Subject: Training chair for day-care and rehabilitation centres

We supply day-care centres whose older clients grow stiff in the trunk, hips and ankles. Therapists now stretch them by hand, one at a time. We want a powered reclining training chair with a separate operating stand. It should measure how stiff the user is, then move chest, pelvis, hips and ankles in one slow rhythm. We expect to sell 200 a year.

Users are 1.55 to 1.80 m tall and weigh up to 135 kg. The legs must rise 40° about the user's own hips and spread 20° a side. The pelvis rocks 8° each way, the feet move 15° up and 25° down, and the rib cage is pushed 50 mm forward. Training should be possible with the back anywhere from 30° to 60° from upright. One leg lift, up and down, takes 10 s at most. Sessions last 20 minutes and follow each other all day.

Clients have slow hands. Gaps at moving parts should follow ISO 13854 (25 mm for a finger) or be too narrow to enter. User and therapist each need a stop within reach. After a power cut or a fault, one carer must get the user down within two minutes, without tools.

The chair, in all its positions, has a bay of 2.8 by 1.5 m; the stand may be outside it. It plugs into an earthed 100 V socket and may draw 600 W. Two people place it, so please keep it to 150 kg.

Our partner, a metal-furniture and upholstery workshop, will build it. They can't pay for steel moulding tools for parts larger than an A4 sheet, and their deburring drum takes pieces up to 300 mm. The works cost should stay under 1.5 million yen.

**Design reasoning**

## What the body asks of the machine

Heights of 1.55 to 1.80 m mean about 820 to 955 mm from hip to sole. The legs must turn about the hip joints, or the supports rub along the thighs. I put the hips 87 mm above the seat.

The 135 kg divide into 55 kg on the seat, 50 kg on the chest pad and 15 kg on each calf pad. While getting in, the user puts all 1,350 N on the seat.

## Lifting legs about a point inside the user

| Layout | At the brief's 40° | Verdict |
|---|---|---|
| Shaft under the seat, 326 mm from the hips | supports shift 2 × 326 × sin 20° = 223 mm against the legs | loses |
| Stub shafts at hip height | bearings stand 87 mm above the seat, where the user slides in | loses |
| Rollers in arc-shaped slots | no sliding, nothing above the seat | chosen |

The leg carrier runs on four 32 mm track rollers in two slots of 490 mm radius, centred on the hips. Each track is 15 mm wear plate of 450 HB. I estimate 2.3 kN on the worst roller under the heaviest user's weight, and about twice that at the drive's peak, still to be tested. The slots' ends stop the carrier 0.4° past its 45° range.

## Moving all day

| Drive | Problem or gain |
|---|---|
| Bought chair actuator, 10% duty | 20 minutes of work need 180 minutes of rest |
| Gearmotor at the joint | 780 N m from a 0.64 N m motor needs about 1,220:1, and an arc track has no shaft to turn |
| Own ball-screw cylinder | continuous duty; one design serves three axes |

The cylinder has a 24 V servo motor, a 3:1 toothed belt and a 16 × 4 screw. The 200 W motor gives 0.64 × 3 × 2π / 0.004 = 3,016 N, or about 2,630 N after losses. The 100 W motor gives half. Recline, chest height and ankles use bought self-locking actuators; recline and chest height move only when the position is set. A 100 W gearmotor with a 45 mm crank pushes the chest pad.

| Axis | Needed | Available |
|---|---|---|
| Leg lift | (50 kg × 0.65 m + 30 kg × 0.7 m) × 9.81 = 525 N m, masses estimated | 2,630 N × 0.30 m = 789 N m |
| Recline | (50 × 0.39 + 43 × 0.55) × 9.81 = 423 N m, back's mass estimated | 6,000 N × 0.16 m = 960 N m |
| Pelvis, moving | 55 × 9.81 × 0.14 = 76 N m | 1,315 N × 0.145 m = 191 N m |
| Pelvis, getting in | 1,350 N × 0.21 m = 284 N m | motor brake, 6,100 N × 0.145 m = 885 N m |
| Chest | 50 × 9.81 × 0.266 = 130 N m | 27 N m / 0.045 m × 0.318 m = 191 N m |
| Spread | 122 × sin 45° × sin 28° = 40 N m a leg from weight, with the legs up and open | about 75 N m a leg |
| Ankle | mostly stretch | 320 N × 0.123 m = 39 N m |

A 4 N m brake sits on the lift's screw itself, so it can stop the legs even when the belt is broken. It holds 4 × 2π / 0.004 = 6,280 N, against 525 / 0.30 = 1,750 N.

Load cells in the three cylinders and the chest link give force; encoders and an inclinometer give angle. Together they give stiffness. At the ankles only the actuator's current shows the force.

## Two legs, one spread drive

Two drives would need matching in software. One cylinder moves a yoke on a profile rail, and two links turn two 120 mm levers, so both legs open equally.

Each leg stands on a 30 mm spindle in two taper roller bearings. With 15 kg at 0.55 m and a 12 kg support at about 0.35 m, it bends with 122 N m, or 46 MPa.

Two 20 mm rods carry each boot. A pin sets its length in 20 mm steps over 200 mm.

## A back that pivots behind the hips

A recline shaft at the hips would block the way in, so the back turns low and behind. It therefore travels along the spine. The chest pad, pillow and their drive ride on a carriage with 160 mm of stroke, which runs down as the back reclines.

## Keeping fingers out

The side covers' rims and inner shields stand 214 mm from the middle. The boards of seat and thigh cushion, the decks and the hinge plates end at 186 mm at most, which leaves 28 mm. The welded frame can be about 3 mm out, and 25 mm then remain; from 189 mm it would be 22 mm. The roller arms run 7.3 mm from the shields. A hollow seal narrows the gap at the leg unit's drum to between 3 and 7 mm.

## What a furniture workshop can make 200 times

| Pieces | Material | Process |
|---|---|---|
| Base and carrier frames | S235 plate and tube, mostly 50 × 30 × 1.6 and 30 × 30 × 1.6 | sawn, laser-cut, welded, powder coated |
| Back frame, carrier axle, roller arms, sole plates | mostly S355 | the same |
| Tracks | wear steel 450 HB | laser-cut, slot milled |
| Spindles; rods | S355; C45 | turned; ground and chromed |
| Cylinder heads, caps, pistons | aluminium 6061 | milled |
| Boot plates | aluminium 6061 | laser-cut, reamed, tapped |
| Decks, centre cover, rear lid, electrics lid | aluminium 5052 | laser-cut, folded |
| Side, front and back covers | ABS | vacuum-formed |
| Belt guard, panel case, switch holder | ABS | injection-moulded |
| Cushions | plywood, foam, artificial leather or fabric | routed, foamed, stretched |
| Leg blocks and pads | skinned foam | foamed in a shut mould |

The side covers are about 1.75 m long, far beyond an A4 sheet. Vacuum forming needs one cheap mould a side and asks for 3° of draft. The thigh blocks, cheeks, pillow and the cushions' foams exceed A4 too, but foam presses lightly, so resin or aluminium moulds will do. Only three small cases are injection-moulded. The deburring drum is too short for the decks and the rear lid, so their edges get a 0.3 mm break by brush.

## Power, leads and stopping

A 24 V, 600 W supply, four servo drivers and the main board lie on a tray under the carrier. Leads leave through slit grommets in a fixed wall, so the lid lifts off with every lead in place. The carrier's looms lie in a rolling loop.

The panel's stop button and the user's hand switch each open both channels of a safety relay. A battery runs the chair home after a power cut. After a fault, two red knobs at the rear free the lift's brake and the recline actuator. With the belt broken nothing would then slow the legs, so the screw also needs a centrifugal brake; whether one fits between the present brake and the panel socket is to be checked.

## Building and servicing it

1. Weld and coat the frames.
2. Gauge the welded frame's width; where a side stands too far out, put washers as thick as the error, up to 3 mm, behind the shield's spacers. Hang the tracks loosely; fit the tray.
3. Build the cylinders on the bench.
4. Hang seat and back, and pin their drives.
5. Swing the carrier in and push its rollers through the slots. It lines up the tracks, which are then tightened and dowelled.
6. Fit the rear lid, then hang the side covers on hooks. Two screws each hold them down, so service starts there. Where an 8 mm gauge enters at the drum, a 3 mm rubber strip goes under the seal.

## Check against the brief

| Target | Verdict |
|---|---|
| 135 kg | to be tested with a proof load; only the drives and some main sections are calculated |
| 1.55 to 1.80 m | met for the legs: about 795 to 995 mm from hip to sole; a short user's knee lies behind the block's front edge, so the block must be tried on users of 1.55 m, and shortened if it presses on the calf |
| Joint ranges | met: lift 45°, spread 23° from rest, pelvis ±10°, ankle 20° up and 30° down, chest 62 mm |
| Training at 30° to 60° recline | missed: the back reaches 25° to 70°, but the chest pad runs out of stroke at about 53° if it must press 390 mm above the hips, and at 46° for 340 mm; at 60° it ends 438 mm up, so the slide needs 438 − 340 = 98 mm more stroke, for which lumbar tube and panel, arm bar and back cover must make way; the pad's gap to the rocking seat is then to be checked |
| Lift cycle 10 s | met: 80° at 10°/s takes 8 s, which leaves 2 s for starting and stopping |
| All-day duty | missed at the ankles: the bought actuators move in every cycle; at 13°/s they run 2 × 40 / 13 = 6 s in every 10, so continuous-duty ones must replace them, whose fit under the calves is to be checked; all motor temperatures, theirs above all, are to be tested |
| Finger gaps | to be gauged on the first chair; 28 mm at the rims, and 25 mm, with no margin, when the welded frame is 3 mm out; the same error would open the roller arms' 7.3 mm to 10.3 mm and the drum's 7 mm to 10 mm, so washers behind the shields and a strip under the seal bring both back under 8 mm |
| Measured stiffness | to be tested; only a rough value at the ankles |
| Two stops | met: the therapist has the panel's button, and the user's hand switch sits by its magnet on the right armrest's outer side, beside the hand; on the back's side, at shoulder height or above, it would be out of easy reach |
| Down in two minutes | missed with the lift's belt broken, until a centrifugal brake slows the legs; otherwise to be tested; I expect about one minute for the legs |
| Bay 2.8 × 1.5 m | met: 2.52 m with the back flat and the drum swung forward, 1.31 m with the legs spread |
| 100 V, 600 W | to be tested: the supply can give 600 W, and with its losses it would draw more than that at full load; at a guessed 85% efficiency the controller caps the 24 V load at 600 × 0.85 = 510 W, or lower if the draw measured at the socket asks for it |
| 150 kg | missed: the pieces add up to about 172 kg, and the changes asked for here add more; will the buyer accept that, if two people can roll it on its rear wheels? |
| 1.5 million yen | not costed yet: the workshop's and the suppliers' prices must be added up; served by formed covers, one shared cylinder and bought actuators |

Three weak spots remain. The spindles stand 120 mm ahead of the hips, because the seat leaves no room further back. At 20° of spread the thigh shifts on its support by about 2 × 120 × sin 10° = 42 mm. That stays open: trials must show whether pads and belts chafe, and if they do, the seat's front must be cut back and the spindles moved toward the hips. The seat is 620 mm high, so short users need help getting in. Against falls a broad, non-slip step with a handrail comes with each chair, bought and rated for at least 135 kg. At 200 mm high it leaves 620 − 200 = 420 mm to the seat. It is still to be tested for tipping, and must be taken away before the legs open. The roller pins' heads pass the frame by only 0.5 mm in the worst case, so the shims must be checked on every chair.

## A chair that could still drop its legs

The model that follows lacks the centrifugal brake, the longer slide and the continuous-duty ankle actuators. The bought step isn't drawn in it either. The brake holds up its release, since people could be hurt; the slide and the actuators do too, since training depends on them. So do the proof load, the tests of rollers, motor temperatures and stiffness readings, the timing of the way down, the trials of the thigh supports, the costing, the gauging of the finger gaps, the step's tipping test, the measuring of the draw at the socket and the buyer's answer on the weight.

design.py (build123d, millimetres) builds the pieces and their assembly, and ends with product, the parts list, where each made piece names the folder of its shop programs. Its other words: bodies: what moves as one, the first standing still; joins: how the copies of a body hold; joints: a tree, each at 0 in the pose drawn; stops: copies that meet at the end of a range; loops: pins that close a linkage; couples: gears, screws, belts and cables; cables: drawn only; order: each copy with the way it comes from, and how far; show: about six seconds of the product at work; slings: cloth or cord fast to two bodies; carries: the load of its use; yearly: how many are made in a year; spec: the ratings, loads, sizes and flows of such a product; drives: what moves each axis; tools: tool points with their payload. Part 1 of 6:

FILE: design.py
"""Rehabilitation training chair: a reclining chair that moves chest, pelvis, hips and ankles, with its operating stand."""
import functools
import math

from build123d import *


# ---------------------------------------------------------------- sizes
# x is the user's left, y runs toward the back from the lip of the floor bracket. Outlines are corners (a, b, radius).

# Stock
TUBE = (30, 50, 1.6)  # frame tube: width, height, wall
BEAM = (50, 50, 2.3)
LIGHT_TUBE, FLAT_TUBE = (30, 30, 1.6), (20, 50, 1.6)
PLATE, THIN_PLATE, ANGLE = 6, 3, 50  # levers and lugs; tabs; angle bar
EDGE_BREAK = 0.3  # on cut edges that a hand meets, where the piece is too long for the tumbler
PLY, THIN_PLY = 18, 12  # cushion boards whose edges show, and those that lie on steel
SKIN = 1  # vinyl covers
WALL = 3  # formed covers
DRAFT, MOULD_DRAFT = 3, 1.5  # formed and foamed; injection-moulded
CLEAR = {3: 3.4, 4: 4.5, 5: 5.5, 6: 6.6, 8: 9, 10: 11, 12: 13}  # clearance holes
PILOT_WOOD = 3.4  # for 4.8 tapping screws
RIVET_HOLE = 7  # for M5 rivet nuts
FINGER_X = 186  # what passes the covers' rims is no wider, which leaves 25 for a finger with the frame 3 out, or runs closer than 8
PILOT_MEDIUM, PILOT_BOSS = 3.5, 2.3  # for 4.2 and 2.9 tapping screws

# Main axes, as (y, z), and their ranges from the pose as drawn
HIP, LIFT_RANGE = (970, 707), (0, 45)  # the legs lift about the hip joints, 87 over the seat, with the thighs level on their pads
PELVIS_AXIS, PELVIS_RANGE = (1125, 420), (-10, 10)
RECLINE_AXIS, RECLINE_RANGE = (1250, 420), (-13, 32)  # 25 to 70 degrees from upright
PIVOTS = (PELVIS_AXIS, RECLINE_AXIS)
BACK_LEAN = 38
CHEST_RANGE = (0, 14)
SLIDE_RANGE = (-160, 0)  # chest pad and pillow are set to the user's height, and run down as the back reclines
SPREAD, SPREAD_RANGE = 5, (-2, 23)
LENGTH_RANGE, LENGTH_PITCH = (-180, 20), 20  # hip to sole 795 to 995, for users of 1.50 to 1.88 m
ANKLE_RANGE = (-30, 20)
ARM_RANGE = (0, 140)  # the armrests swing up by hand

# Base frame
FRAME_X = 228  # inner faces of the side frames
RAIL_X = FRAME_X + TUBE[0] / 2
RAIL_Y, RAIL_Z = (40, 1650), 75
RAIL_TOP = RAIL_Z + TUBE[1] / 2
TOP_RAIL_Y, TOP_RAIL_Z = (880, 1320), 355
POST_Y, POST_H, POST_SHIELD_Z = (905, 1295), 230, 122
FRONT_POST_Y, FRONT_POST_H = 125, 110
SLOPE = 14
SLOPE_START = (150, 172)
SLOPE_LENGTH = (TOP_RAIL_Y[0] - SLOPE_START[0]) / math.cos(math.radians(SLOPE))
CROSS_Y = (125, 445, 1625)  # floor bracket, tray, rear lid
MID_BEAM_Y, REAR_BEAM_Y = 905, 1490
PIVOT_PLATE = [(1060, 380, 0), (1315, 380, 0), (1315, 452, 20), (1060, 452, 20)]
LOOM_Y, LOOM_STRIP = (1130, 1350), (25, 2)  # the looms are tied to these strips
FOOT_Y, FOOT_REACH, FOOT_PLATE_T = (190, 1470), 39, 10  # the front feet stand inside the rails, the rear ones outside
WHEEL_AT, WHEEL_D, WHEEL_W = (1590, 41), 75, 25
LOW_HOOK_Y, HOOK_X = (320, 760, 1180), 305
HOOK_Y, HOOK_ROOT, HOOK_FINGER, HOOK_HOLE = (620, 1220), 40, (6.6, 8), 8  # the side covers hang on these
COVER_SCREW_X, COVER_SCREW_Z = 278, (90, 210)  # and two screws in their rear walls keep them down
LEDGE, LEDGE_L, LEDGE_X, LEDGE_TAPE = (60, 20, 1.2), 600, 256.5, (50, 2)  # channels under the covers' tops bear a user who leans or sits there
LEDGE_START, STRUT_L = 35, {"Short": 112, "Long": 165}  # from the bend of the cover's top
LEDGE_STRUTS = [[("Short", -565), ("Long", -130)], [("Long", 75), ("Short", 305), ("Short", 544)]]  # under its slope, and under its flat
BRACKET_W, BRACKET_Z, BRACKET_H, BRACKET_T, BRACKET_SCREW_X = 346, 37, 32, 2, 120

# Pivots
SHAFT_D, SHAFT_L, SHAFT_END, SHAFT_HEAD_D, DIMPLE = 20, 96, 272, 32, (5.6, 2.5)
PIVOT_SPACER = (25, 20.2, 23)  # between hub and bearing
PIVOT_TUBE_D, PIVOT_TUBE_WALL, PIVOT_TUBE_L = 42, 3, 384
HUB_L, HUB_SPIGOT, HUB_SCREW = 21, 16, 13
UNIT_BOLTS, UNIT_FLANGE, UNIT_GRUB, UNIT_RING = 90, 12, 29, (2.3, 33.3)  # UCFL204
MAGNET_SEAT = (6.1, 1)  # the magnet stands out of the steel, 2 from its sensor
SENSOR_X, SENSOR_SCREWS, SENSOR_BRACKET_Y = 274, 38, (1107, 1143)

# Lift track: the leg carrier runs on four rollers in two slots that are arcs about the hips. Places are (radius, degrees ahead of plumb)
TRACK_R, TRACK_T, TRACK_RAIL, TRACK_PLAY, TRACK_OVERRUN = 490, 15, 17, 0.2, 0.4  # the slots' ends stop it so many degrees past its range
TAB, TAB_HOLE, TAB_WASHER, TRACK_SHIM = (50, 26), 14, (24, 8.4, 4), 5  # a tab's root and reach; its hole and the shims take up 3 of the frame's error each way
TAB_ALONG, TAB_POST_Z, TAB_TOP_Y = (495, 555), (183, 251), 1183  # over and under the sloping rail, behind the post, under the top rail
TRACK_LUG, TRACK_DOWEL, DOWEL_OFFSET = 12, (5, 24), 17
ROLLER, ROLLER_ANGLES = (32, 14, 0.5), (-5, -33)  # NATR12: diameter and width of the tyre, and what the inner ring stands out
ROLLER_PIN, ROLLER_PIN_HEAD, ROLLER_SHIM = (12, 1.5), (21, 2), (18, 12.1, 0.5)  # thread; diameter and height: the head passes the frame's tubes with the thinnest shims
ROLLER_SOCKET, ROLLER_SOCKET_PILOT = (6, 6), (6.1, 7)  # for a hexagon key ISO 2936: across flats and depth; its pilot hole
SLIDE_PAD, SLIDE_PLAY, ROLLER_ARM_T = (54, 33, 1), 0.3, 6
TRACK_GUARD_R, TRACK_GUARD_T, TRACK_GUARD_SLIT = (455, 532), 2, 8  # it hides slot and rollers; the roller arm runs in the slit
TRACK_GUARD_SCREWS = [(524, ahead) for ahead in (38, 14, -10, -32)]
AXLE_AT, LIFT_PIN_AT = (405, -2), (330, 2)

# Side covers: the outline runs on below the trimmed edge
SIDE_X, SIDE_DEPTH, SIDE_FLOOR = 222, 100, 46
SIDE = [(62, -110, 60), (1690, -110, 60), (1690, 335, 90), (1425, 335, 60), (1330, 464, 70), (645, 474, 150), (-91, 210, 73)]
SIDE_CHAMFER = (27, 40)  # across, inward
BULGE, BULGE_H = [(1310, 58, 45), (1600, 58, 45), (1600, 275, 45), (1310, 275, 45)], 30  # over the transport wheel
BLOCK = (24, 30, 15)
SHIELD_T, GAP_SHIELD_T = 2, 2
SHIELD_X, SHIELD_INSET, SHIELD_ALONG = 214, 11, (375, 700)  # flush with the edge trim, inside its lip; its screws in the sloping rail
SHIELD = [(-100, 54, 0), (90, 54, 5), (90, 104, 5), (1397, 104, 5), (1397, 500, 0), (-100, 500, 0)]
TRIM, NOSE_SEAL, NOSE_SEAL_Y = (8, -3, 6.5), (9, 1.5), 65  # the trim's thickness and lips; the hollow seal that closes the gap to the drum
REAR_LID_W, REAR_LID_Y, REAR_LID_TOP, REAR_LID_T = 424, 1400, 335, 1.5
REAR_LID_LIP, STAY_Y, STAY_W, STAY_SCREW_X = 25, 1430, 30, 188
LID_EARTH_AT, FRAME_EARTH_AT = (-170, 205), (-100, CROSS_Y[2])
INLET_AT, SOCKET_AT, SHIELD_PORT = (-170, 150), (-100, 150), (1060, 130)
RELEASE_AT, RELEASE_D = {"lift": (-70, 235), "recline": (-125, 285)}, 10  # pull knobs that let the user down by hand

# Electric cylinder, along z from its trunnions, with the motor toward +y
HEAD_W, HEAD_Y, HEAD_T = 92, (-46, 128), 28
HEAD_FACE = HEAD_T / 2
HEAD_SIDE_HOLES, HEAD_END_HOLES = (0, 50), 29
BELT_CENTRES, BELT_Z, BELT_W = 91.5, -35, 16  # HTD 5M, 350 long
TEETH = (16, 48)
SERVO_L = 100
MOTOR_SEAT, MOTOR_W, MOTOR_PILOT, MOTOR_PCD, MOTOR_SHAFT = -6, 60, 50, 70, 11  # 60 mm servo flange
SCREW_D, SCREW_LEAD, SCREW_END, NUT_L = 16, 4, 270, 40
BELT_SET, MOTOR_SLOT, SHAFT_FLAT = 3, 6, 0.5  # the motor slides to tension the belt
PULLEY_KEY, SCREW_TAIL = (4, 12, 2.5), -45  # DIN 6885: width, length, depth in the shaft
THRUST, THRUST_SHOULDER = (12, 32, 16), 26  # double-row angular bearing 3201
RETAINER_T, RETAINER_SCREWS = 4, 37
BARREL, BARREL_END = (60, 60, 2), 290
SPIGOT_W, PISTON_W, PISTON_T, PISTON_Z, NUT_PCD = 55.6, 55.2, 20, 60, 38  # the piston runs in grease
CAP, CAP_SPIGOT, ROD_BUSH_D = (90, 66, 20), 4, 28
TIE_RODS, TIE_ROD_L = (72, 44), 320
CAP_SCREWS = [(-18, 25), (18, 25)]  # for the saddle
ROD_D, ROD_BORE, ROD_L, ROD_THREAD, ROD_PITCH, ROD_TAPPED = 25, 17.5, 260, 22, 1.5, 22
CELL_L, EYE_REACH = 40, 36
CELL_END = PISTON_Z + ROD_L + CELL_L
CLOSED, STROKE = CELL_END + EYE_REACH, BARREL_END - CAP_SPIGOT - PISTON_Z - PISTON_T
LIFT_EXTRA, LIFT_SCREW_EXTRA = 165, 60  # the lift's barrel and rod, and its screw, are so much longer
STOP_TUBE, OVERTRAVEL = (34, 4), 1.5  # sleeves on the rod end the stroke just past the joint's range
BRAKE, BRAKE_PCD, BRAKE_HEX, BRAKE_TAIL = (83, 32), 72, 8, -106  # on the lift's screw, whose hexagon end takes a spanner
BRAKE_POSTS, BRAKE_POST_L, BRAKE_PLATE_T = [(37, -37), (37, 34), (-37, 34)], 40, 4
GUARD_H, GUARD_FLOOR, GUARD_SCREWS = 35, 3, [(-37, -37), (37, 119)]
GUARD_WALL, GUARD_RECESS = 2, 5
TRUNNION = (REAR_BEAM_Y, 170)
LIFT_X = -70
PELVIS_X, PELVIS_LEVER, PELVIS_SPAN = 110, 150, 430
PELVIS_BOSS_R = 30  # the lumbar panel comes down behind the lever's boss
BALL_W, BALL_PIN = 16, 12.2  # rod ends M12, and the holes for their bolts
FORK_PLAY = 0.3  # forks are welded on a gauge so much wider than what they take, and masked inside
PIN_D, PIN_L, BUSH_D = 10, 8, 12  # shoulder screws in flanged bushes
SIDE_PLAY = 0.5  # beside a bush's flange
PIN_SEAT = 7  # how far a trunnion's shoulder goes into the head

# Recline actuator
RECLINE_X, RECLINE_LEVER, RECLINE_SPAN, RECLINE_FOOT = 20, 180, 426, (915, 135)
RECLINE_TOE, RECLINE_NOTCH = (885, 6), (20, 4)  # where its lug ends, and how high; the notch round it and its weld: width, and room ahead
ACTUATOR_CLOSED, ACTUATOR_STROKE = 320, 150

# Leg carrier
CARRIER_X, CARRIER_T = 170, 4  # inner faces of its side plates
TILT_SENSOR_AT = (790, 375)
DECK_Z, DECK_Y, DECK_X, DECK_WALL, DECK_T = 285, (68, 590), (60, FINGER_X), 102, 1.5
DECK_SCREWS_Y, DECK_WALL_SCREWS_Y, DECK_WALL_SCREWS_Z = (95, 563), (170, 488), 375
ARM_TUBE_Y, NOSE_Y = (70, 790), 100
HIP_Y, HIP_Z, HIP_T, HIP_CABLE_HOLE, HIP_CABLE_D = (800, 904), 468, 10, (74, 822), 22
WELL_APRON_W, WELL_APRON_Y, WELL_APRON_LOOP, WELL_APRON_X = 300, (895, 988), (916, 968, 404), (-120, -40, 40, 120)  # cloth from hip plate to seat closes the well
SHELF_Y, SHELF_TOP, SHELF_T, SHELF_LIP = (598, 752), 481, 2, 34
SHELF_SCREWS, APRON_SCREWS_X = [(x, y) for x in (-135, 135) for y in (630, 725)], (-150, -85, 85, 150)
SADDLE_Z = (257, 283)  # the bar that carries the spread cylinder's cap
SPREAD_Z = 385  # axis of the spread cylinder
CENTRE_COVER_TOP, CENTRE_COVER_SLOPE, CENTRE_COVER_LEG, CENTRE_COVER_T = (140, 438), 5, 110, 1.5
RIM_FOOT, RIM_LEAN, RIM_SKIRT = (-28, 87), 25, 12  # trimmed edge of the front cover, and what is trimmed off
DRUM = [(260, 283, 30), (-90, 283, 78), (-87, 166, 70), (22, 14, 30), (260, 14, 30)]
COLUMN = [(260, 454, 30), (4, 454, 45), (-92, 236, 26), (260, 150, 30)]
COLUMN_STEP = [(260, 430, 30), (50, 430, 45), (-45, 215, 26), (260, 150, 30)]
DRUM_W, COLUMN_W, COLUMN_STEP_W, COLUMN_BLEND = 404, 126, 158, 14
DRUM_SCREW_X, DRUM_SCREW_DOWN, COVER_WASHER = 93, 52, (20, 5.3, 2)

# Spread pivots
SPINDLE, SPINDLE_HEAD, SPINDLE_BORE = (137, 850), 40, (22, 95)  # at the very back of the thigh blocks, as near the hips as they reach
TAPER, TAPER_SHOULDER, SEAL_T = (30, 55, 17, 13), 48, 0.5  # 32006: bore, outside, width, width of the cup
SPINDLE_SEAT_Z, CONE_SPACER = (408, 492), (36, 31)  # seals, cones and spacer are clamped solid between these heights
HOUSING_D, HOUSING_FLANGE_D, HOUSING_PCD = 64, 90, 77
SPREAD_LEVER, SPREAD_LEVER_T, SPINDLE_SQUARE, SQUARE_PLAY, SQUARE_PILOT = 120, 15, 21, 0.1, 21.5
LINK, YOKE_T, YOKE_PINS, YOKE_EYE, YOKE_REAR = 145, 12, 44, 48, 40  # the yoke's eye lies before its carriage, its pins behind
GUIDE_RAIL, GUIDE_RAIL_Y, GUIDE_RAIL_SCREWS = 15, (606, 748), (618, 678, 738)  # profile rail 15
CARRIAGE, CARRIAGE_H, CARRIAGE_SCREWS = (47, 61, 20), 24, (38, 30)

# Leg support: x across, s along the rods from where they leave the thigh block, h above them
KNEE, SHANK_SLOPE, KNEE_S = (-135, 610), 17, -170
THIGH_PLATE_W, THIGH_PLATE_T, THIGH_PLATE_END, THIGH_PLATE_WAIST = 132, 5, 24, (28, -45)
THIGH_RIB_T, THIGH_RIB = 6, (54, 42, 28, 8)  # its depth at the spindle, the knee, and both ends of the rod block
ROD_BLOCK_S, ROD_BLOCK_H, ROD_BLOCK_W = (-100, -30), 28, 134
ROD_BLOCK_SCREWS, ROD_SCREW_S = [(-20, -88), (20, -88)], -65
GUIDE_ROD_D, GUIDE_ROD_X, GUIDE_ROD_S, GUIDE_ROD_TAPPED = 20, 53, (-100, 288), 24
ROD_SEAT_D, INDEX_HOLE_D, INDEX_MOUTH_D, COLLAR_BORE, LEAD_IN = 20, 6.2, 8, 20.4, 0.5
ROD_GROUND, ROD_FLOATING = 19.94, 19.8  # before the chrome: the index rod guides, the other has play for the error in pitch
COLLAR_D, COLLAR_SHANK, COLLAR_END = 30, 25, 8
THIGH_W, THIGH_S, THIGH_TAIL = 154, (-333, 0), -44  # behind its pad the block falls away over the spindle
THIGH_TOP = [(0, 19), (-70, 19), (-70, 28), (-130, 27), (-186, 21), (-186, 13), (-298, -4)]
THIGH_FOOT, THIGH_PAD_T, THIGH_HEM = (-45, -97), 9, (12, 1.5)
BELT_S, BELT_WIDTH, WEBBING = -150, 110, 2
BELT_POST, BELT_POST_TAPPED = (16, 36), 20
BELT_NOTCH_DRAFT = 4  # the notch that passes over a post widens toward the rim
BELT_HOLE_H = -ROD_BLOCK_H / 2 - THIGH_PLATE_T - BELT_POST[0] / 2
HEM, HEM_BAR = 30, (20, 4)  # each strap's end is sewn round a bar, which takes its screw
BELT_OPEN = [(78, BELT_HOLE_H - HEM_BAR[0] / 2), (78, 34), (408, -132), (396, -156), (170, -42)]
BELT_FOLDED = [(78, BELT_HOLE_H + HEM_BAR[0] / 2), (78, -66), (230, -116), (230, -365), (248, -365), (248, -125)]  # hangs beside the cover
RING_STRAP = [BELT_OPEN[0], (78, 40), (124, -8)]
BELT_TAPE, STRAP_TAPE = (120, 100, 1.5), (50, 38, 1.5)
BELT_PAD = (190, 100, 12)
GUIDE_S, GUIDE_W, GUIDE_H, GUIDE_BUSH_S, INDEX_S = (188, 268), 138, 36, (206, 248), 198
GUIDE_SCREWS = [(s, h) for s in (228, 254) for h in (13, -13)]
GUIDE_CORE_D = 24  # saves weight at the leg's end
TRAY_SCREWS = [(x, s) for x in (-20, 20) for s in (205, 255)]
CALF_S, CALF_W, CALF_TRAY_T, CALF_PAD_T = (192, 420), 134, 5, 20
CHEEK = [(212, 34, 14), (212, -33, 20), (262, -33, 16), (272, -6, 10), (340, -6, 14), (362, -42, 24), (430, -44, 14), (450, -28, 20), (562, -22, 42), (560, 228, 19), (520, 228, 22), (432, 34, 30)]
CHEEK_T = 18
BOOT_PLATE = [(187, 18, 5), (187, -20, 5), (262, -20, 5), (270, 0, 5), (344, 0, 10), (366, -36, 16), (426, -36, 10), (446, -22, 14), (552, -16, 34), (550, 205, 10), (522, 205, 10), (459, 86, 14), (436, 28, 30), (216, 28, 5), (212, 18, 3)]
BOOT_WINDOW = [(466, 4, 10), (534, 4, 14), (534, 170, 8), (500, 90, 20), (490, 56, 10), (472, 50, 8)]
TIE_AT, TIE_D, TIE_TAPPED, STRAP_AT = (400, -22), 14, 18, (405, 14)
ANKLE, HEEL_PIN, ANKLE_DRIVE_PIN = (472, 82), (530, -66), (204, -50)  # the ankle joint lies 49 over the calf pad
ANKLE_CLOSED, ANKLE_STROKE = 242, 135
ANKLE_LUG_S, ANKLE_LUG_SCREWS = (188, 220), [(36, 196), (36, 212)]
SOLE_S, SOLE_T, SOLE_W, SOLE_PAD_T = 540, 4, 135, 14
SOLE = [(-68, -28, 24), (68, -28, 24), (68, 222, 22), (0, 240, 130), (-68, 222, 22)]
SOLE_EAR_H, SOLE_EAR_ROOT_R = (40, 148), 3  # the ears stiffen the sole up to the instep strap
HEEL_RIB, HEEL_RIB_END = 10, 84  # the heel lever runs up the back of the sole, under its pad
LINER_T, LINER_W = 10, 126
LINER = [(545, 25, 0), (545, 246, 0), (520, 246, 0), (492, 272, 10), (412, 110, 20), (440, 62, 15), (515, 25, 5)]
INSTEP_H, INSTEP = 175, [(-10, 128), (64.5, 118), (64.5, -5), (-64.5, -5), (-64.5, 116), (-20, 116)]  # this strap goes round the sole plate
ANKLE_STRAP_W = 44
ANKLE_STRAP = [(76, STRAP_AT[1] - HEM_BAR[0] / 2), (76, 46), (128, 92), (119, 103), (66, 57), (-45, 53), (-45, 62), (30, 62)]
ANKLE_TAB = [ANKLE_STRAP[0], (76, 66)]

# Seat and thigh cushion
PAN_TOP, PAN_T, SEAT_PLATE_X, SEAT_PLATE_Y = 562, 3, 160, (978, 1112)
PAN = [(-50, 925, 15), (50, 925, 15), (125, 972, 0), (176, 972, 10), (176, 1116, 10), (-176, 1116, 10), (-176, 972, 10), (-125, 972, 0)]
PAN_SCREWS = [(x, y) for x in (-138, 138) for y in (1015, 1090)] + [(0, 945)]
SEAT, SEAT_H = [(-50, 914, 60), (50, 914, 60), (150, 970, 60), (212, 970, 40), (212, 1125, 45), (-212, 1125, 45), (-212, 970, 40), (-150, 970, 60)], 58  # it draws back from the thigh blocks
SEAT_SLOPE = 7  # its top falls toward the back from under the hips
THIGH_CUSHION = [(-226, 586, 35), (226, 586, 35), (226, 799, 30), (56, 799, 20), (56, 858, 30), (-56, 858, 30), (-56, 799, 20), (-226, 799, 30)]
THIGH_CUSHION_H = 42

# Back: x across, u up along the rails, n out of their front faces
BACK_PIVOT = (-259, -114)
BACK_RAIL, BACK_RAIL_X, BACK_RAIL_U = (30, 40, 1.6), 225, (-165, 820)
BACK_INSIDE = 2 * BACK_RAIL_X - BACK_RAIL[1]
CHANNEL, CHANNEL_U = (16, 2), (-115, 473)  # the chest carriage slides in these, inside the rails: depth and wall
CARRIAGE_X, CARRIAGE_N, SIDE_BAR = 184, -7, (3, 24)  # ends and front faces of its cross tubes
SHOE, SHOE_U, SHOE_SCREWS = (70, 25.4, 15), (160, 432), 44
SLIDE_CLOSED, SLIDE_PIN_U, SLIDE_PIN_N = 275, 505, -52  # its actuator, drawn in
SLIDE_LUG_FOOT = (-12, 30)  # from the pin; the long end points away from the actuator
LOWER_TUBE_U, TOP_TUBE_U, LUMBAR_U, HINGE_FOOT_U = 95, 790, -140, (-165, -42)
RAIL_SCREW_U, LUMBAR_T, LUMBAR_PANEL_T, LUMBAR_SLIT = 0, 1.2, 1, 12
BACK_PORT, BACK_PORT_D = (-120, 60), 25
CUSHION_SCREWS_U, BACK_COVER_SCREWS_U = (170, 470, 770), (20, 380, 730)
APRON_U, APRON_W, APRON_STUDS, APRON_STUD_U = (-205, -112), 478, (-86, 0, 86), -127
BACK_CUSHION = [(-290, 100, 55), (-153, 100, 40), (-153, 545, 20), (153, 545, 20), (153, 100, 40), (290, 100, 55), (290, 846, 55), (0, 928, 560), (-290, 846, 55)]
BACK_CUSHION_H = 38
BACK_COVER_U, BACK_TUB, BACK_TUB_DEPTH, BACK_WALL = (-39, 820), [(-203, -31, 60), (203, -31, 60), (203, 812, 60), (-203, 812, 60)], 116, 2
ARM_BAR, ARM_BAR_D, ARM_BAR_WALL, ARM_BAR_L, ARM_LUG_X = (-87, 34), 32, 2, 744, 239
ARM_SLOPE, ARM_OFFSET, ARM_X, ARM_WEB_X, ARM_PLATE_T = 24, (-152, 62), 380, 326, 3
ARM_HUB_X, ARM_HUB_L, ARM_BUSH_FLANGE, ARM_COLLAR = 324, 30, (42, 2), (50, 16)
ARM_STOP, ARM_STOP_R = (-60, 32), 10  # where the stop meets the armrest's plate, from the bar: down, and swung up
ARM_SCREWS = [(x, a) for x in (-18, 18) for a in (-140, 150)]
ARMREST, ARM_BOARD_T = [(-68, -222, 50), (68, -222, 50), (76, 222, 58), (-76, 222, 58)], 25
ARM_CROWN = [(-240, 20), (0, 22), (240, 42)]
SWITCH_X, SWITCH_A, SWITCH_Z = 76, -110, 15  # the hand switch, from the middle of the right armrest: on its outer side, beside the hand

# Chest pad
CHEST_HINGE, CHEST_PIN = (497, 62), (182, 21)
CHEST_BEARING, CHEST_SHOULDER = (15, 32, 9), 28  # 6002
CHEST_SHAFT_D, CHEST_BEARING_X, CHEST_HOUSING_T, CHEST_HOUSING_SCREWS = 20, 139, 24, 26
HINGE_CAP_D, HINGE_CAP_L, HINGE_CAP_TAPPED = 42, 46, 28
CHEST_PLATE_N, CHEST_PLATE_T, PILLOW_PLATE_T = 72, 3, 2  # the pad passes 25 over the arm bar
CHEST_SCREWS = [(x, u) for x in (-120, 120) for u in (130, 385)]
CHEST_PAD = [(0, -20, 215), (230, 140, 240), (284, 332, 120), (238, 435, 70), (-238, 435, 70), (-284, 332, 120), (-230, 140, 240)]
CHEST_PAD_H, PIPING_D, PIPING_Z = 55, 4, 29
CHEST_SHIELD_X, CHEST_SHIELD_U, CHEST_SHIELD_SCREWS = 183, (101, 715), [(x, u) for x in (-100, 100) for u in (110, 497)]
PILLOW_AT, PILLOW, PILLOW_BACK, PILLOW_FRONT = (478, 133), [(-205, -130, 112), (205, -130, 112), (205, 130, 112), (-205, 130, 112)], 80, 105
PILLOW_CASE_X, PILLOW_CASE_T = 184, 2.5  # where its case ends, and the cushion shows; one piece with it
GEARMOTOR_AT, WEB_X, WEB_T, GEARHEAD_W, GEARHEAD_PCD, GEAR_SHAFT = (215, -71), 41, 8, 90, 104, 18
KEYWAY = (6, 11.8)  # DIN 6885: width, and depth from the axis
CRANK, CRANK_T, CRANK_X, CHEST_CELL_L = 45, 15, 23, 62

# Electrics tray
TRAY_W, TRAY_Y, TRAY_T, LID_T, LID_H = 386, (425, 900), 2.5, 1.5, 70
TRAY_BOLTS = [(x, y) for x in (-185, 185) for y in (CROSS_Y[1], 890)]
TRAY_HOLD = [(x, y) for x in (-100, 100) for y in (CROSS_Y[1], 890)]
LID_Y, LID_PORTS, LID_PORT_Z, LID_PORT_D, CABLE_WALL_W = (460, 874), (-150, -50, 50, 150), 42, 36, 356
SUPPLY_AT, SUPPLY_SCREWS = (-77, 545), [(x, y) for x in (-75, 75) for y in (-25, 25)]
FILTER_AT, SHUNT_AT, CONTACTOR_AT, SAFETY_AT, EARTH_AT = (-165, 655), (-118, 660), (-60, 660), (12, 660), (-180, 712)
DRIVER, DRIVERS_AT, DRIVER_SCREWS = (76, 100, 34), [(x, 785) for x in LID_PORTS], 112
BATTERY, BATTERY_SCREWS_X = (46, 146, 80), (21, TRAY_BOLTS[-1][0])  # on the rear cross tube
MAIN_BOARD_AT, MAIN_BOARD, BOARD_T, BOARD_LIFT = (125, 590), (120, 160), 1.6, 10
MAIN_BOARD_SCREWS = [(x, y) for x in (-55, 55) for y in (-75, 75)] + [(-40, 3), (44, 3)]
PLUGS = {  # on the main board, by their first pins
    "24 V in": (-53, 30), "contactor": (-53, 44), "recline motor": (-14, 74), "recline encoder": (-46, 73), "right ankle": (15, 73), "left ankle": (37, 73), "chest slide": (-30, -10),
    "panel": (-46, -73), "hand switch": (-14, -73), "contactor coil": (4, -73), "servo drivers": (30, -73), "safety relay": (-47, -63),
    **{name: (53, 13 * k - 45) for k, name in enumerate(("chest cell", "lift cell", "pelvis cell", "spread cell", "tilt sensor", "pelvis encoder"))},
}

# Operating stand
STAND_AT, STAND_TURN, MAINS_PLUG_AT = (-672, 834), 5, (-815, 1990)
DISC_HOLE = 130
DISC_D, DISC_T, REEL_D, REEL_T, REEL_GAP, REEL_PCD = 330, 4, 252, 4, 25, 210
POLE_D, POLE_WALL, POLE_TOP, CORD_HOLE = 36, 1.6, 777, 18
FILM_T = 0.5
PANEL, PANEL_H, PANEL_TILT, PANEL_PLATE_T, PANEL_WELL = (254, 166), 22, 22, 2, (204, 126)
PANEL_SCREWS, PANEL_BOARD, PANEL_BOARD_Z = (230, 142), (196, 120), 5
PANEL_BOARD_SCREWS = [(x, y) for x in (-93, 0, 93) for y in (-55, 55)]
DISPLAY_AT, DISPLAY, DIAL_AT, DIAL_D = (-68, 36), (40, 30), (0, 0), 46
START_AT, STOP_AT, KEY_D = (46, -38), (76, -38), 23
SETTING_KEYS, SETTING_KEY_D = {"time": (-58, 13), "course": (-83, -18), "joint": (-83, -38), "home": (-58, -28), "less": (-16, 34), "more": (16, 34), "back up": (-9, -34), "back down": (9, -34)}, 8
HOLDER, HOLDER_Z, HOLDER_SCREW_Z, HOLDER_SADDLE = (84, 46, 112), 352, 80, 0.8
MOULD_WALL = 2.5


# ---------------------------------------------------------------- drawing aids
LOW = (Align.CENTER, Align.CENTER, Align.MIN)
HIGH = (Align.CENTER, Align.CENTER, Align.MAX)
X, Y, Z = Vector(1, 0, 0), Vector(0, 1, 0), Vector(0, 0, 1)
SIDES = (-1, 1)


def at(origin, z=Z, x=None):
    """A place with its z along z."""
    return Location(Plane(origin=Vector(origin), z_dir=z, x_dir=x or (Y if abs(Vector(z).normalized().X) > 0.99 else X)))


def side_view(x):
    """A place at x whose sketch plane is the side view."""
    return Location(Plane.YZ.offset(x))


def polar(radius, angle):
    return radius * math.cos(math.radians(angle)), radius * math.sin(math.radians(angle))


def bearing_to(a, b):
    return math.degrees(math.atan2(b[1] - a[1], b[0] - a[0]))


def lever_tip(pivot, lever, foot, span, turn):
    """Where a lever about pivot meets a link of length span from foot; turn picks the side."""
    far = math.dist(pivot, foot)
    opening = math.degrees(math.acos((far**2 + lever**2 - span**2) / (2 * far * lever)))
    a, b = polar(lever, bearing_to(pivot, foot) + turn * opening)
    return pivot[0] + a, pivot[1] + b


def under_hip(radius, ahead):
    """A place in the side view, so many degrees ahead of the plumb line from the hips."""
    a, b = polar(radius, -90 - ahead)
    return HIP[0] + a, HIP[1] + b


def raised(point, pivot, angle):
    """A point of the side view after a turn that lifts what lies before the pivot."""
    a, b = polar(math.dist(point, pivot), bearing_to(pivot, point) - angle)
    return pivot[0] + a, pivot[1] + b


def grid(a, b, centre=(0, 0)):
    """The corners of a rectangle a by b."""
    return [(centre[0] + i * a / 2, centre[1] + j * b / 2) for i in SIDES for j in SIDES]


def bolt_circle(d, count=4, start=45):
    return [polar(d / 2, start + 360 * k / count) for k in range(count)]


def rectangle(a0, a1, b0, b1, radius=0):
    return [(a0, b0, radius), (a1, b0, radius), (a1, b1, radius), (a0, b1, radius)]


def around(circles, inset=0):
    """The face inside a string laid anticlockwise round circles (a, b, radius); a negative radius is a hollow."""
    rings = [(Vector(a, b), r - inset) for a, b, r in circles]
    runs = []
    for (c0, r0), (c1, r1) in zip(rings, rings[1:] + rings[:1]):
        way, lean = (c1 - c0).normalized(), (r0 - r1) / (c1 - c0).length
        out = way * lean + Vector(way.Y, -way.X) * math.sqrt(1 - lean**2)
        runs.append((c0 + out * r0, c1 + out * r1))
    edges = []
    for (a, b), (c, _) in zip(runs, runs[1:] + runs[:1]):
        edges.append(Edge.make_line(a, b))
        if (c - b).length > 1e-6:
            edges.append(Edge.make_tangent_arc(b, b - a, c))
    return Face(Wire(edges))


def outline(corners, inset=0):
    """The face inside a polygon with rounded corners."""
    if sum(p[0] * q[1] - p[1] * q[0] for p, q in zip(corners, corners[1:] + corners[:1])) < 0:
        corners = corners[::-1]
    points, circles = [Vector(*c[:2]) for c in corners], []
    for k, p in enumerate(points):
        a, b = (points[k - 1] - p).normalized(), (points[(k + 1) % len(points)] - p).normalized()
        r = corners[k][2] if len(corners[k]) > 2 else 0
        centre = p + (a + b).normalized() * (r / math.sin(math.radians(a.get_angle(b)) / 2))
        circles.append((centre.X, centre.Y, math.copysign(r, b.cross(a).Z)))
    return around(circles, inset)


def folded(line, thickness, radius):
    """The section of a sheet that is bent along the given middle line, with that inner radius."""
    points, flanks = [Vector(*p) for p in line], {1: [], -1: []}
    for k, p in enumerate(points):
        a = (p - points[k - 1] if k else points[1] - p).normalized()
        b = (points[k + 1] - p).normalized() if k + 1 < len(points) else a
        mitre, turn = Vector(-a.Y - b.Y, a.X + b.X) / (1 + a.dot(b)), a.cross(b).Z
        for hand, flank in flanks.items():
            q = p + mitre * (hand * thickness / 2)
            flank.append((q.X, q.Y, 0 if abs(turn) < 1e-9 else radius + thickness * (turn * hand < 0)))
    return outline(flanks[-1] + flanks[1][::-1])


def rounded(a, b, radius):
    return outline(rectangle(-a / 2, a / 2, -b / 2, b / 2, radius))


def bore(d, places, depth):
    """Holes that go depth deep against the z of each place."""
    with Locations(*places):
        Cylinder(d / 2, depth, align=HIGH, mode=Mode.SUBTRACT)


def pierce(d, points):
    """Holes along z, right through."""
    with Locations(*points):
        Cylinder(d / 2, 2000, mode=Mode.SUBTRACT)


def countersink(d, places):
    """For ISO 10642 heads."""
    with Locations(*places):
        Cone(CLEAR[d] / 2, 1.12 * d, 1.12 * d - CLEAR[d] / 2, align=HIGH, mode=Mode.SUBTRACT)


def lead_in(d, places):
    """Chamfers the mouths of bores."""
    with Locations(*places):
        Cone(d / 2, d / 2 + LEAD_IN, LEAD_IN, align=HIGH, mode=Mode.SUBTRACT)


def half_section(points):
    """The face (radius, z) that a turned piece is revolved from."""
    return Plane.XZ * outline(list(points))


def brushed(blank, thickness):
    """A cut sheet with its square edges broken, but for the screws' holes."""
    normals = {}
    with BuildPart() as sheet:
        add(blank)
        for face in sheet.faces():
            for edge in face.edges().filter_by(lambda edge: edge.length > thickness + 0.01 and not (edge.is_closed and edge.radius < 3)):
                normals.setdefault(edge, []).append(face.normal_at(edge @ 0.5))
        chamfer([edge for edge, pair in normals.items() if abs(pair[0].dot(pair[-1])) < 0.1], EDGE_BREAK)
    return sheet.part


def flat_plate(face, thickness, holes=None):
    """A laser-cut plate; holes maps a diameter to its places."""
    with BuildPart() as plate:
        extrude(face, thickness, dir=Z)
        for d, points in (holes or {}).items():
            pierce(d, points)
    return plate.part


def box_tube(section, length):
    w, h, wall = section
    with BuildPart() as tube:
        with BuildSketch():
            RectangleRounded(w, h, 2 * wall)
            RectangleRounded(w - 2 * wall, h - 2 * wall, wall, mode=Mode.SUBTRACT)
        extrude(amount=length)
    return tube.part


def sleeve(outside, inside, length):
    with BuildPart() as tube:
        with BuildSketch():
            Circle(outside / 2)
            Circle(inside / 2, mode=Mode.SUBTRACT)
        extrude(amount=length)
    return tube.part


def pad(corners, top, edge, skin=0, foot=0, draft=DRAFT):
    """A drafted block from z = foot to top with a rounded upper edge, less a skin all over."""
    slope = math.tan(math.radians(draft))
    with BuildPart() as block:
        loft([Pos(0, 0, z) * outline(corners, skin + z * slope) for z in (foot, top - skin)], ruled=True)
        fillet(block.edges().group_by(Axis.Z)[-1], edge - skin)
    return block.part


def tapered(corners, foot, top, inset=0):
    """A prism from z = foot to top that narrows upward by the mould's draft."""
    with BuildPart() as prism:
        loft([Pos(0, 0, z) * outline(corners, inset + z * MOULD_SLOPE) for z in (foot, top)], ruled=True)
    return prism.part


def bosses(places, d, height):
    """Round posts that widen upward from each place by half the mould's draft."""
    with Locations(*places):
        Cone(d / 2, d / 2 + height * MOULD_SLOPE / 2, height, align=LOW)


def hood(form):
    """The vinyl cover over a cushion; form(skin, foot) gives the cushion's shape."""
    with BuildPart() as cover:
        add(form(0, 0))
        add(form(SKIN, -1), mode=Mode.SUBTRACT)
    return cover.part


def narrowed(corners):
    """A cushion's board keeps a finger's room from the covers' rims; only foam and cloth reach further."""
    return [(max(-FINGER_X, min(FINGER_X, a)), b, r) for a, b, r in corners]


def cushion_board(corners, screws, thickness=THIN_PLY, inset=0):
    with BuildPart() as board:
        extrude(outline(corners, inset), thickness)
        bore(PILOT_WOOD, [at((a, b, 0), -Z) for a, b in screws], min(PLY - 3, thickness))
    return board.part


# ---------------------------------------------------------------- places worked out from the sizes
BACK = Pos(0, *RECLINE_AXIS) * Rot(90 - BACK_LEAN, 0, 0) * Pos(0, -BACK_PIVOT[0], -BACK_PIVOT[1])
ARM = Pos(0, *ARM_BAR) * Rot(ARM_SLOPE + BACK_LEAN - 90, 0, 0) * Pos(0, *ARM_OFFSET)  # on the back
RIM = Pos(0, *RIM_FOOT) * Rot(90 - RIM_LEAN, 0, 0)
SHANK = Pos(0, *KNEE) * Rot(SHANK_SLOPE, 0, 0) * Rot(0, 0, 180) * Pos(0, -KNEE_S, ROD_BLOCK_H / 2)  # on the spindle
SLOPE_RAIL = Pos(0, *SLOPE_START) * Rot(SLOPE, 0, 0)
DRUM_FACE = Pos(0, *DRUM[2][:2]) * Rot(bearing_to(DRUM[3], DRUM[2]), 0, 0) * Pos(0, -DRUM_SCREW_DOWN, 0)  # z points out of the drum's lower face
CENTRE_TOP = Pos(0, *CENTRE_COVER_TOP) * Rot(CENTRE_COVER_SLOPE, 0, 0)
AXLE, LIFT_PIN, ROLLERS = under_hip(*AXLE_AT), under_hip(*LIFT_PIN_AT), [under_hip(TRACK_R, ahead) for ahead in ROLLER_ANGLES]
TRACK_X = FRAME_X - TRACK_SHIM - TRACK_T  # inner faces of the tracks
ROLLER_X = TRACK_X - SLIDE_PLAY - SLIDE_PAD[2]  # outer faces of the roller arms
ROLLER_PIN_SEAT = -ROLLER[1] - 2 * ROLLER[2] - ROLLER_SHIM[2]  # from under its head to the arm
PELVIS_PIN = lever_tip(PELVIS_AXIS, PELVIS_LEVER, TRUNNION, PELVIS_SPAN, -1)
RECLINE_PIN = lever_tip(RECLINE_AXIS, RECLINE_LEVER, RECLINE_FOOT, RECLINE_SPAN, 1)
CHEST_LINK = CHEST_CELL_L + 2 * EYE_REACH
CRANK_PIN = lever_tip(GEARMOTOR_AT, CRANK, CHEST_PIN, CHEST_LINK, 1)
SPREAD_LEVER_ANGLE = sum(SPREAD_RANGE) / 2
SPREAD_PIN, *SPREAD_PIN_ENDS = [(SPINDLE[0] - a, SPINDLE[1] + b) for spread in (0, *SPREAD_RANGE) for a, b in [polar(SPREAD_LEVER, SPREAD_LEVER_ANGLE - spread)]]
YOKE_Y, *YOKE_ENDS = [y - math.sqrt(LINK**2 - (x - YOKE_PINS / 2) ** 2) - YOKE_REAR for x, y in (SPREAD_PIN, *SPREAD_PIN_ENDS)]
OUT = {  # how far each cylinder's rod stands out: as drawn, and at both ends of its joint's range
    "lift": [math.dist(TRUNNION, raised(LIFT_PIN, HIP, lift)) - CLOSED - LIFT_EXTRA for lift in (0, *LIFT_RANGE)],
    "pelvis": [math.dist(TRUNNION, raised(PELVIS_PIN, PELVIS_AXIS, tilt)) - CLOSED for tilt in (0, *PELVIS_RANGE)],
    "spread": [y - YOKE_EYE - NOSE_Y - CLOSED for y in (YOKE_Y, *YOKE_ENDS[::-1])],
}
NECK = PISTON_Z + ROD_L - BARREL_END - CAP[2]  # between cap and load cell, with the rod drawn in
STOP_L = {name: (round(NECK + OUT[name][1] - OVERTRAVEL), round(STROKE - OUT[name][2] - OVERTRAVEL)) for name in ("pelvis", "spread")}  # outer and inner sleeve
FORK = BALL_W + FORK_PLAY
ANKLE_SPAN = math.dist(ANKLE_DRIVE_PIN, HEEL_PIN)
SLOPE_SCREWS = [(SLOPE_RAIL * Pos(0, along, 0)).position for along in SHIELD_ALONG]
SHIELD_SCREWS = [(FRONT_POST_Y, RAIL_TOP + FRONT_POST_H / 2), *[(p.Y, p.Z) for p in SLOPE_SCREWS], *[(y, POST_SHIELD_Z) for y in POST_Y], *[(y, TOP_RAIL_Z) for y in POST_Y]]
TABS = [  # in the side view: the middle of each tab's root, with y away from its tube
    *[Pos(*SLOPE_START) * Rot(0, 0, SLOPE) * Pos(along, way * TUBE[1] / 2) * Rot(0, 0, 90 - 90 * way) for along, way in zip(TAB_ALONG, (1, -1))],
    *[Pos(POST_Y[0] + TUBE[1] / 2, z) * Rot(0, 0, -90) for z in TAB_POST_Z],
    Pos(TAB_TOP_Y, TOP_RAIL_Z - TUBE[1] / 2) * Rot(0, 0, 180),
]
TRACK_SCREWS = [tuple((tab * Pos(0, TAB[1])).position)[:2] for tab in TABS]
TRACK_DOWELS = [tuple((tab * Pos(-DOWEL_OFFSET, TAB[1])).position)[:2] for tab in (TABS[0], TABS[-1])]
LEDGES = [Pos(0, *SIDE[5][:2]) * Rot(bearing_to(a, b), 0, 0) for a, b in ((SIDE[6], SIDE[5]), (SIDE[5], SIDE[4]))]  # the cover's rim, with z out of it
LEDGE_TOP = Pos(SIDE_X, 0, 0) * Rot(0, DRAFT, 0) * Pos(LEDGE_X - SIDE_X, 0, -WALL - LEDGE_TAPE[1])  # on those: the back of the left channel
COVER_BACK = Pos(SIDE_X, SIDE[1][0], 0) * Rot(0, 0, -DRAFT) * Pos(COVER_SCREW_X - SIDE_X, 0, 0)  # y points out of the left cover's rear wall
HEAD = rectangle(-HEAD_W / 2, HEAD_W / 2, *HEAD_Y, 10)
PANEL_EDGE, PANEL_FACE = rectangle(-PANEL[0] / 2, PANEL[0] / 2, -PANEL[1] / 2, PANEL[1] / 2, 8), PANEL_H - 3
MOULD_SLOPE = math.tan(math.radians(MOULD_DRAFT))
HOLDER_BACK = Pos(0, HOLDER[1] / 2 - HOLDER[2] * MOULD_SLOPE, 0) * Rot(-MOULD_DRAFT, 0, 0) * Pos(0, -HOLDER_SADDLE, 0)  # where it lies against the pole
CROSS_Z = RAIL_TOP - TUBE[0] / 2
HOOK_Z = (SLOPE_START[1] + (HOOK_Y[0] - SLOPE_START[0]) * math.tan(math.radians(SLOPE)) + HOOK_ROOT / 2, TOP_RAIL_Z + HOOK_ROOT / 2)
HOOKS = [*[(y, RAIL_Z + HOOK_ROOT / 2) for y in LOW_HOOK_Y], *zip(HOOK_Y, HOOK_Z)]

BLOCK_X = SIDE_X + SIDE_DEPTH - WALL - BLOCK[0] / 2
GUIDE_SIDE = GUIDE_W / 2


# ---------------------------------------------------------------- base frame
def frame_tube(length, screws=(), section=TUBE):
    """Frame tube with holes for rivet nuts in the middle of one broad face."""
    with BuildPart() as tube:
        add(box_tube(section, length))
        if screws:
            bore(RIVET_HOLE, [at((section[0] / 2, 0, z), X) for z in screws], section[2])
    return tube.part


def make_floor_rail():
    return frame_tube(RAIL_Y[1] - RAIL_Y[0])


def make_top_rail():
    with BuildPart() as rail:
        add(frame_tube(TOP_RAIL_Y[1] - TOP_RAIL_Y[0], [y - TOP_RAIL_Y[0] for y in POST_Y]))
        bore(RIVET_HOLE, [at((-TUBE[0] / 2, 0, y - TOP_RAIL_Y[0]), -X) for y in SENSOR_BRACKET_Y], TUBE[2])
    return rail.part


def make_post():
    return frame_tube(POST_H, [POST_SHIELD_Z - RAIL_TOP])


def make_front_post():
    return frame_tube(FRONT_POST_H, [FRONT_POST_H / 2])


def make_slope_rail():
    with BuildPart() as rail:
        with Locations((0, 0, -20)):
            add(frame_tube(SLOPE_LENGTH + 40))
        bore(RIVET_HOLE, [at((TUBE[0] / 2, 0, along), X) for along in SHIELD_ALONG], TUBE[0])  # through both walls: it serves either side
        for z, keep in ((0, Keep.TOP), (SLOPE_LENGTH, Keep.BOTTOM)):  # parallel mitres
            split(bisect_by=Plane((0, 0, z), z_dir=(0, *polar(1, 90 - SLOPE))), keep=keep)
    return rail.part


def make_cross_tube():
    """Lies flat; the holes in its edge take the floor bracket or the rear lid, those on top the tray or the battery."""
    with BuildPart() as tube:
        add(frame_tube(2 * FRAME_X, [FRAME_X + x for x, _ in TRAY_HOLD[::2]] + [FRAME_X - BATTERY_SCREWS_X[0]]))
        bore(RIVET_HOLE, [at((0, TUBE[1] / 2, FRAME_X + x), Y) for x in (-BRACKET_SCREW_X, 0, BRACKET_SCREW_X)], TUBE[2])
        bore(RIVET_HOLE, [at((TUBE[0] / 2, 0, FRAME_X + x), X) for x, _ in TRAY_BOLTS[::2]], TUBE[2])
    return tube.part


def make_mid_beam():
    with BuildPart() as beam:
        add(box_tube(BEAM, 2 * FRAME_X))
        chamfer([edge for end in beam.faces().filter_by(Axis.Z) for edge in end.outer_wire().edges()], EDGE_BREAK)
        bore(RIVET_HOLE, [at((BEAM[0] / 2, MID_BEAM_Y - y, FRAME_X + x), X) for x, y in TRAY_BOLTS[1::2] + TRAY_HOLD[1::2]], BEAM[2])
    return beam.part


def make_rear_beam():
    return box_tube(BEAM, 2 * FRAME_X)


def unit_bolts():
    return [(y + side * UNIT_BOLTS / 2, z) for y, z in PIVOTS for side in SIDES]


def make_pivot_plate():
    return flat_plate(outline(PIVOT_PLATE), PLATE, {PIVOT_SPACER[0] + 2: PIVOTS, CLEAR[10]: unit_bolts()})


def make_foot_plate():
    return flat_plate(outline([(-10, -25, 0), (FOOT_REACH + 20, -25, 12), (FOOT_REACH + 20, 25, 12), (-10, 25, 0)]), FOOT_PLATE_T, {12: [(FOOT_REACH, 0)]})


def make_wheel_plate():
    return flat_plate(outline([(-16, -16, 12), (16, -16, 12), (28, 50, 3), (-28, 50, 3)]), FOOT_PLATE_T, {10: [(0, 0)]})


def loom_strip_blank():
    (width, t), half = LOOM_STRIP, RAIL_X + 5
    return flat_plate(outline(rectangle(-half, half, -width / 2, width / 2, 3)), t, {6: [(x, 0) for x in range(-210, 211, 20)]})


def make_loom_strip():
    return brushed(loom_strip_blank(), LOOM_STRIP[1])


def make_cover_bracket():
    """Lies against the side cover's rear wall; turned over, it serves the other side."""
    t, x, (low, high) = BRACKET_T, FRAME_X + TUBE[0] + BRACKET_T / 2, COVER_SCREW_Z
    flange = [(COVER_BACK * Pos(along, -WALL - t / 2, 0)).position for along in (x - COVER_SCREW_X, 12)]
    with BuildPart() as bracket:
        extrude(folded([(x, RAIL_Y[1] - 28), (x, flange[0].Y), (flange[1].X, flange[1].Y)], t, t), (high - low) / 2 + 16, both=True)
        bore(RIVET_HOLE, [COVER_BACK * at((0, -WALL, side * (high - low) / 2), Y) for side in SIDES], t)
    return bracket.part


def make_cover_hook():
    """Its finger stands in a block of the side cover."""
    root, (width, height) = FRAME_X + TUBE[0], HOOK_FINGER
    finger = [(HOOK_X + width / 2, 0, 0), (HOOK_X + width / 2, height, 2.5), (HOOK_X - width / 2, height, 2.5), (HOOK_X - width / 2, 0, 0)]
    return flat_plate(outline([(root, -HOOK_ROOT, 0), (HOOK_X + 9, -10, 2), (HOOK_X + 9, 0, 1), *finger, (root, 0, 0)]), THIN_PLATE)


def make_ledge_rail():
    """z = 0 is its back."""
    (width, depth, t), half = LEDGE, (LEDGE[0] - LEDGE[2]) / 2
    with BuildPart() as rail:
        extrude(Plane.XZ * folded([(-half, -depth), (-half, -t / 2), (half, -t / 2), (half, -depth)], t, t), LEDGE_L / 2, both=True)
    return rail.part


def ledge_strut(length):
    """Stands in the ledge rail, and lies against the outer face of a frame tube."""
    root, (inner, outer) = FRAME_X + TUBE[0], [(LEDGE_TOP * Pos(x, 0, -LEDGE[2])).position for x in (-20, 26)]
    return flat_plate(outline([(inner.X, inner.Z, 0), (inner.X, inner.Z - 10, 3), (root, -55, 5), (root, -length, 0), (root + 12, -length, 4), (outer.X, outer.Z - 14, 0), (outer.X, outer.Z, 0)]), THIN_PLATE)


def make_short_ledge_strut():
    return ledge_strut(STRUT_L["Short"])


def make_long_ledge_strut():
    return ledge_strut(STRUT_L["Long"])


def make_track_tab():
    (root, reach), r = TAB, TAB_WASHER[0] / 2 + 3
    edge = around([(-root / 2, 0, 0), (root / 2 - 5, 0, 0), (0, reach, r), (-DOWEL_OFFSET, reach, 7)])
    return flat_plate(edge, PLATE, {TAB_HOLE: [(0, reach)], TRACK_DOWEL[0]: [(-DOWEL_OFFSET, reach)]})


def make_lid_stay():
    t, top = THIN_PLATE, REAR_LID_TOP - REAR_LID_T / 2
    x, z = FRAME_X - t / 2, top - t / 2
    with BuildPart() as stay:
        extrude(Plane.XZ * folded([(x, RAIL_Z - 15), (x, z - 28), (x - 24, z), (STAY_SCREW_X - 10, z)], t, t), STAY_W / 2, both=True)
        bore(RIVET_HOLE, [(STAY_SCREW_X, 0, top)], t)
    return stay.part


def make_trunnion_lug():
    drop = TRUNNION[1] - RAIL_TOP
    return flat_plate(around([(-19, -drop, 0), (19, -drop, 0), (0, 0, 18)]), PLATE, {BUSH_D: [(0, 0)]})


def make_recline_lug():
    """Spans the mid beam's top from wall to wall, and reaches down its rear face."""
    top, face = RAIL_TOP - RECLINE_FOOT[1], MID_BEAM_Y + BEAM[0] / 2 - RECLINE_FOOT[0]
    foot, toe = top - BEAM[1] + 4, RECLINE_TOE[0] - RECLINE_FOOT[0]
    edge = [(toe, top + RECLINE_TOE[1], 0), (toe, top, 0), (face, top, 0), (face, foot, 0), (face + 6, foot, 0), (face + 14, top, 0), (0, 0, 11)]
    return flat_plate(around(edge), PLATE, {10.2: [(0, 0)]})


def floor_bracket_blank():
    half, t, depth = BRACKET_W / 2, BRACKET_T, CROSS_Y[0] - TUBE[1] / 2
    with BuildPart() as bracket:
        extrude(Plane.XZ * folded([(t / 2 - half, BRACKET_H), (t / 2 - half, t / 2), (half - t / 2, t / 2), (half - t / 2, BRACKET_H)], t, t), depth - 10, dir=Y)
        extrude(Plane.YZ * folded([(depth - 12, t / 2), (depth - t / 2, t / 2), (depth - t / 2, RAIL_TOP - BRACKET_Z - 3)], t, t), half - 12, both=True)
        bore(CLEAR[5], [at((x, depth, CROSS_Z - BRACKET_Z), Y) for x in (-BRACKET_SCREW_X, 0, BRACKET_SCREW_X)], t)
    return bracket.part


def make_floor_bracket():
    return brushed(floor_bracket_blank(), BRACKET_T)


# ---------------------------------------------------------------- pivots
def make_pivot_tube():
    return sleeve(PIVOT_TUBE_D, PIVOT_TUBE_D - 2 * PIVOT_TUBE_WALL, PIVOT_TUBE_L)


def make_pivot_hub():
    r, spigot, hole = PIVOT_TUBE_D / 2, PIVOT_TUBE_D / 2 - PIVOT_TUBE_WALL - 0.15, SHAFT_D / 2
    with BuildPart() as hub:
        revolve(half_section([(hole + 0.5, -HUB_SPIGOT), (spigot - 1, -HUB_SPIGOT), (spigot, 1 - HUB_SPIGOT), (spigot, 0), (r, 0), (r, HUB_L - 1), (r - 1, HUB_L), (hole + 0.5, HUB_L), (hole, HUB_L - 0.5), (hole, 0.5 - HUB_SPIGOT)]), Axis.Z)
        bore(8, [at((r, 0, HUB_SCREW), X)], r)
    return hub.part


def make_pivot_shaft():
    """Its head stops on the bearing and takes a puller; the hub's screw enters the dimple."""
    r, head, under = SHAFT_D / 2 - 0.015, SHAFT_HEAD_D / 2, FRAME_X + PLATE + UNIT_RING[1] - SHAFT_END
    with BuildPart() as shaft:
        revolve(half_section([(0, -SHAFT_L), (r - 1, -SHAFT_L), (r, 1 - SHAFT_L), (r, under), (head, under), (head, -1), (head - 1, 0), (0, 0)]), Axis.Z)
        bore(MAGNET_SEAT[0], [(0, 0, 0)], MAGNET_SEAT[1])  # for the sensor's magnet
        bore(DIMPLE[0], [at((SHAFT_D / 2, 0, PIVOT_TUBE_L / 2 + HUB_SCREW - SHAFT_END), X)], DIMPLE[1])
    return shaft.part


def arc_band(width, radius=TRACK_R):
    """What a roller so wide sweeps along the track."""
    first, last = ROLLER_ANGLES[1] + LIFT_RANGE[0] - TRACK_OVERRUN, ROLLER_ANGLES[0] + LIFT_RANGE[1] + TRACK_OVERRUN
    with BuildSketch() as band:
        SlotArc(Edge.make_three_point_arc(*[under_hip(radius, ahead) for ahead in (first, (first + last) / 2, last)]), width)
    return band.face()


def track_slot():
    return arc_band(ROLLER[0] + TRACK_PLAY)


def track_guard_screws():
    return [under_hip(*place) for place in TRACK_GUARD_SCREWS]


def track_outline(margin=0):
    """The band round the slot, with a lug out to each screw and dowel."""
    with BuildSketch() as track:
        add(arc_band(ROLLER[0] + 2 * (TRACK_RAIL + margin)))
        for places, r in ((TRACK_SCREWS, TRACK_LUG), (TRACK_DOWELS + track_guard_screws(), 8)):
            for place in places:
                root = under_hip(TRACK_R, max(ROLLER_ANGLES[1], min(ROLLER_ANGLES[0] + LIFT_RANGE[1], -90 - bearing_to(HIP, place))))
                add(around([(*place, r + margin), (*root, r + 20 + margin)]))
    return track.face()


def make_track():
    """Wear plate, hard right through; it serves either side."""
    return flat_plate(track_outline() - track_slot(), TRACK_T, {8: TRACK_SCREWS, TRACK_DOWEL[0]: TRACK_DOWELS + track_guard_screws()})


def make_track_guard():
    inner, outer = TRACK_GUARD_R
    return flat_plate(arc_band(outer - inner, (inner + outer) / 2), TRACK_GUARD_T, {CLEAR[5]: track_guard_screws()})


def make_roller_pin():
    """z = 0 is the underside of its head; its end is flush with the roller arm."""
    (head, top), r, seat = ROLLER_PIN_HEAD, ROLLER_PIN[0] / 2, ROLLER_PIN_SEAT
    end, root = seat - ROLLER_ARM_T, r - 1
    with BuildPart() as pin:
        revolve(half_section([(0, end), (root, end), (r, end + 1), (r, seat), (root, seat), (root, seat + 3), (r - 0.01, seat + 3), (r - 0.01, 0), (head / 2, 0), (head / 2, top - 0.5), (head / 2 - 0.5, top), (0, top)]), Axis.Z)
        bore(ROLLER_SOCKET_PILOT[0], [(0, 0, top)], ROLLER_SOCKET_PILOT[1])
        with BuildSketch(Plane.XY.offset(top)):
            RegularPolygon(ROLLER_SOCKET[0] / 2, 6, major_radius=False)
        extrude(amount=-ROLLER_SOCKET[1], mode=Mode.SUBTRACT)
    return pin.part


def make_carrier_axle():
    return sleeve(PIVOT_TUBE_D, PIVOT_TUBE_D - 2 * PIVOT_TUBE_WALL, 2 * ROLLER_X)


def make_roller_arm():
    """Plain and unbroken where it passes the guard's edge."""
    edge = around([(*AXLE, 31), *[(*roller, 22) for roller in ROLLERS]])
    return flat_plate(edge, ROLLER_ARM_T, {PIVOT_TUBE_D + 0.4: [AXLE], ROLLER_PIN[0]: ROLLERS})


def make_slide_pad():
    """Lies round a roller, and slides on the track's face."""
    return sleeve(*SLIDE_PAD)
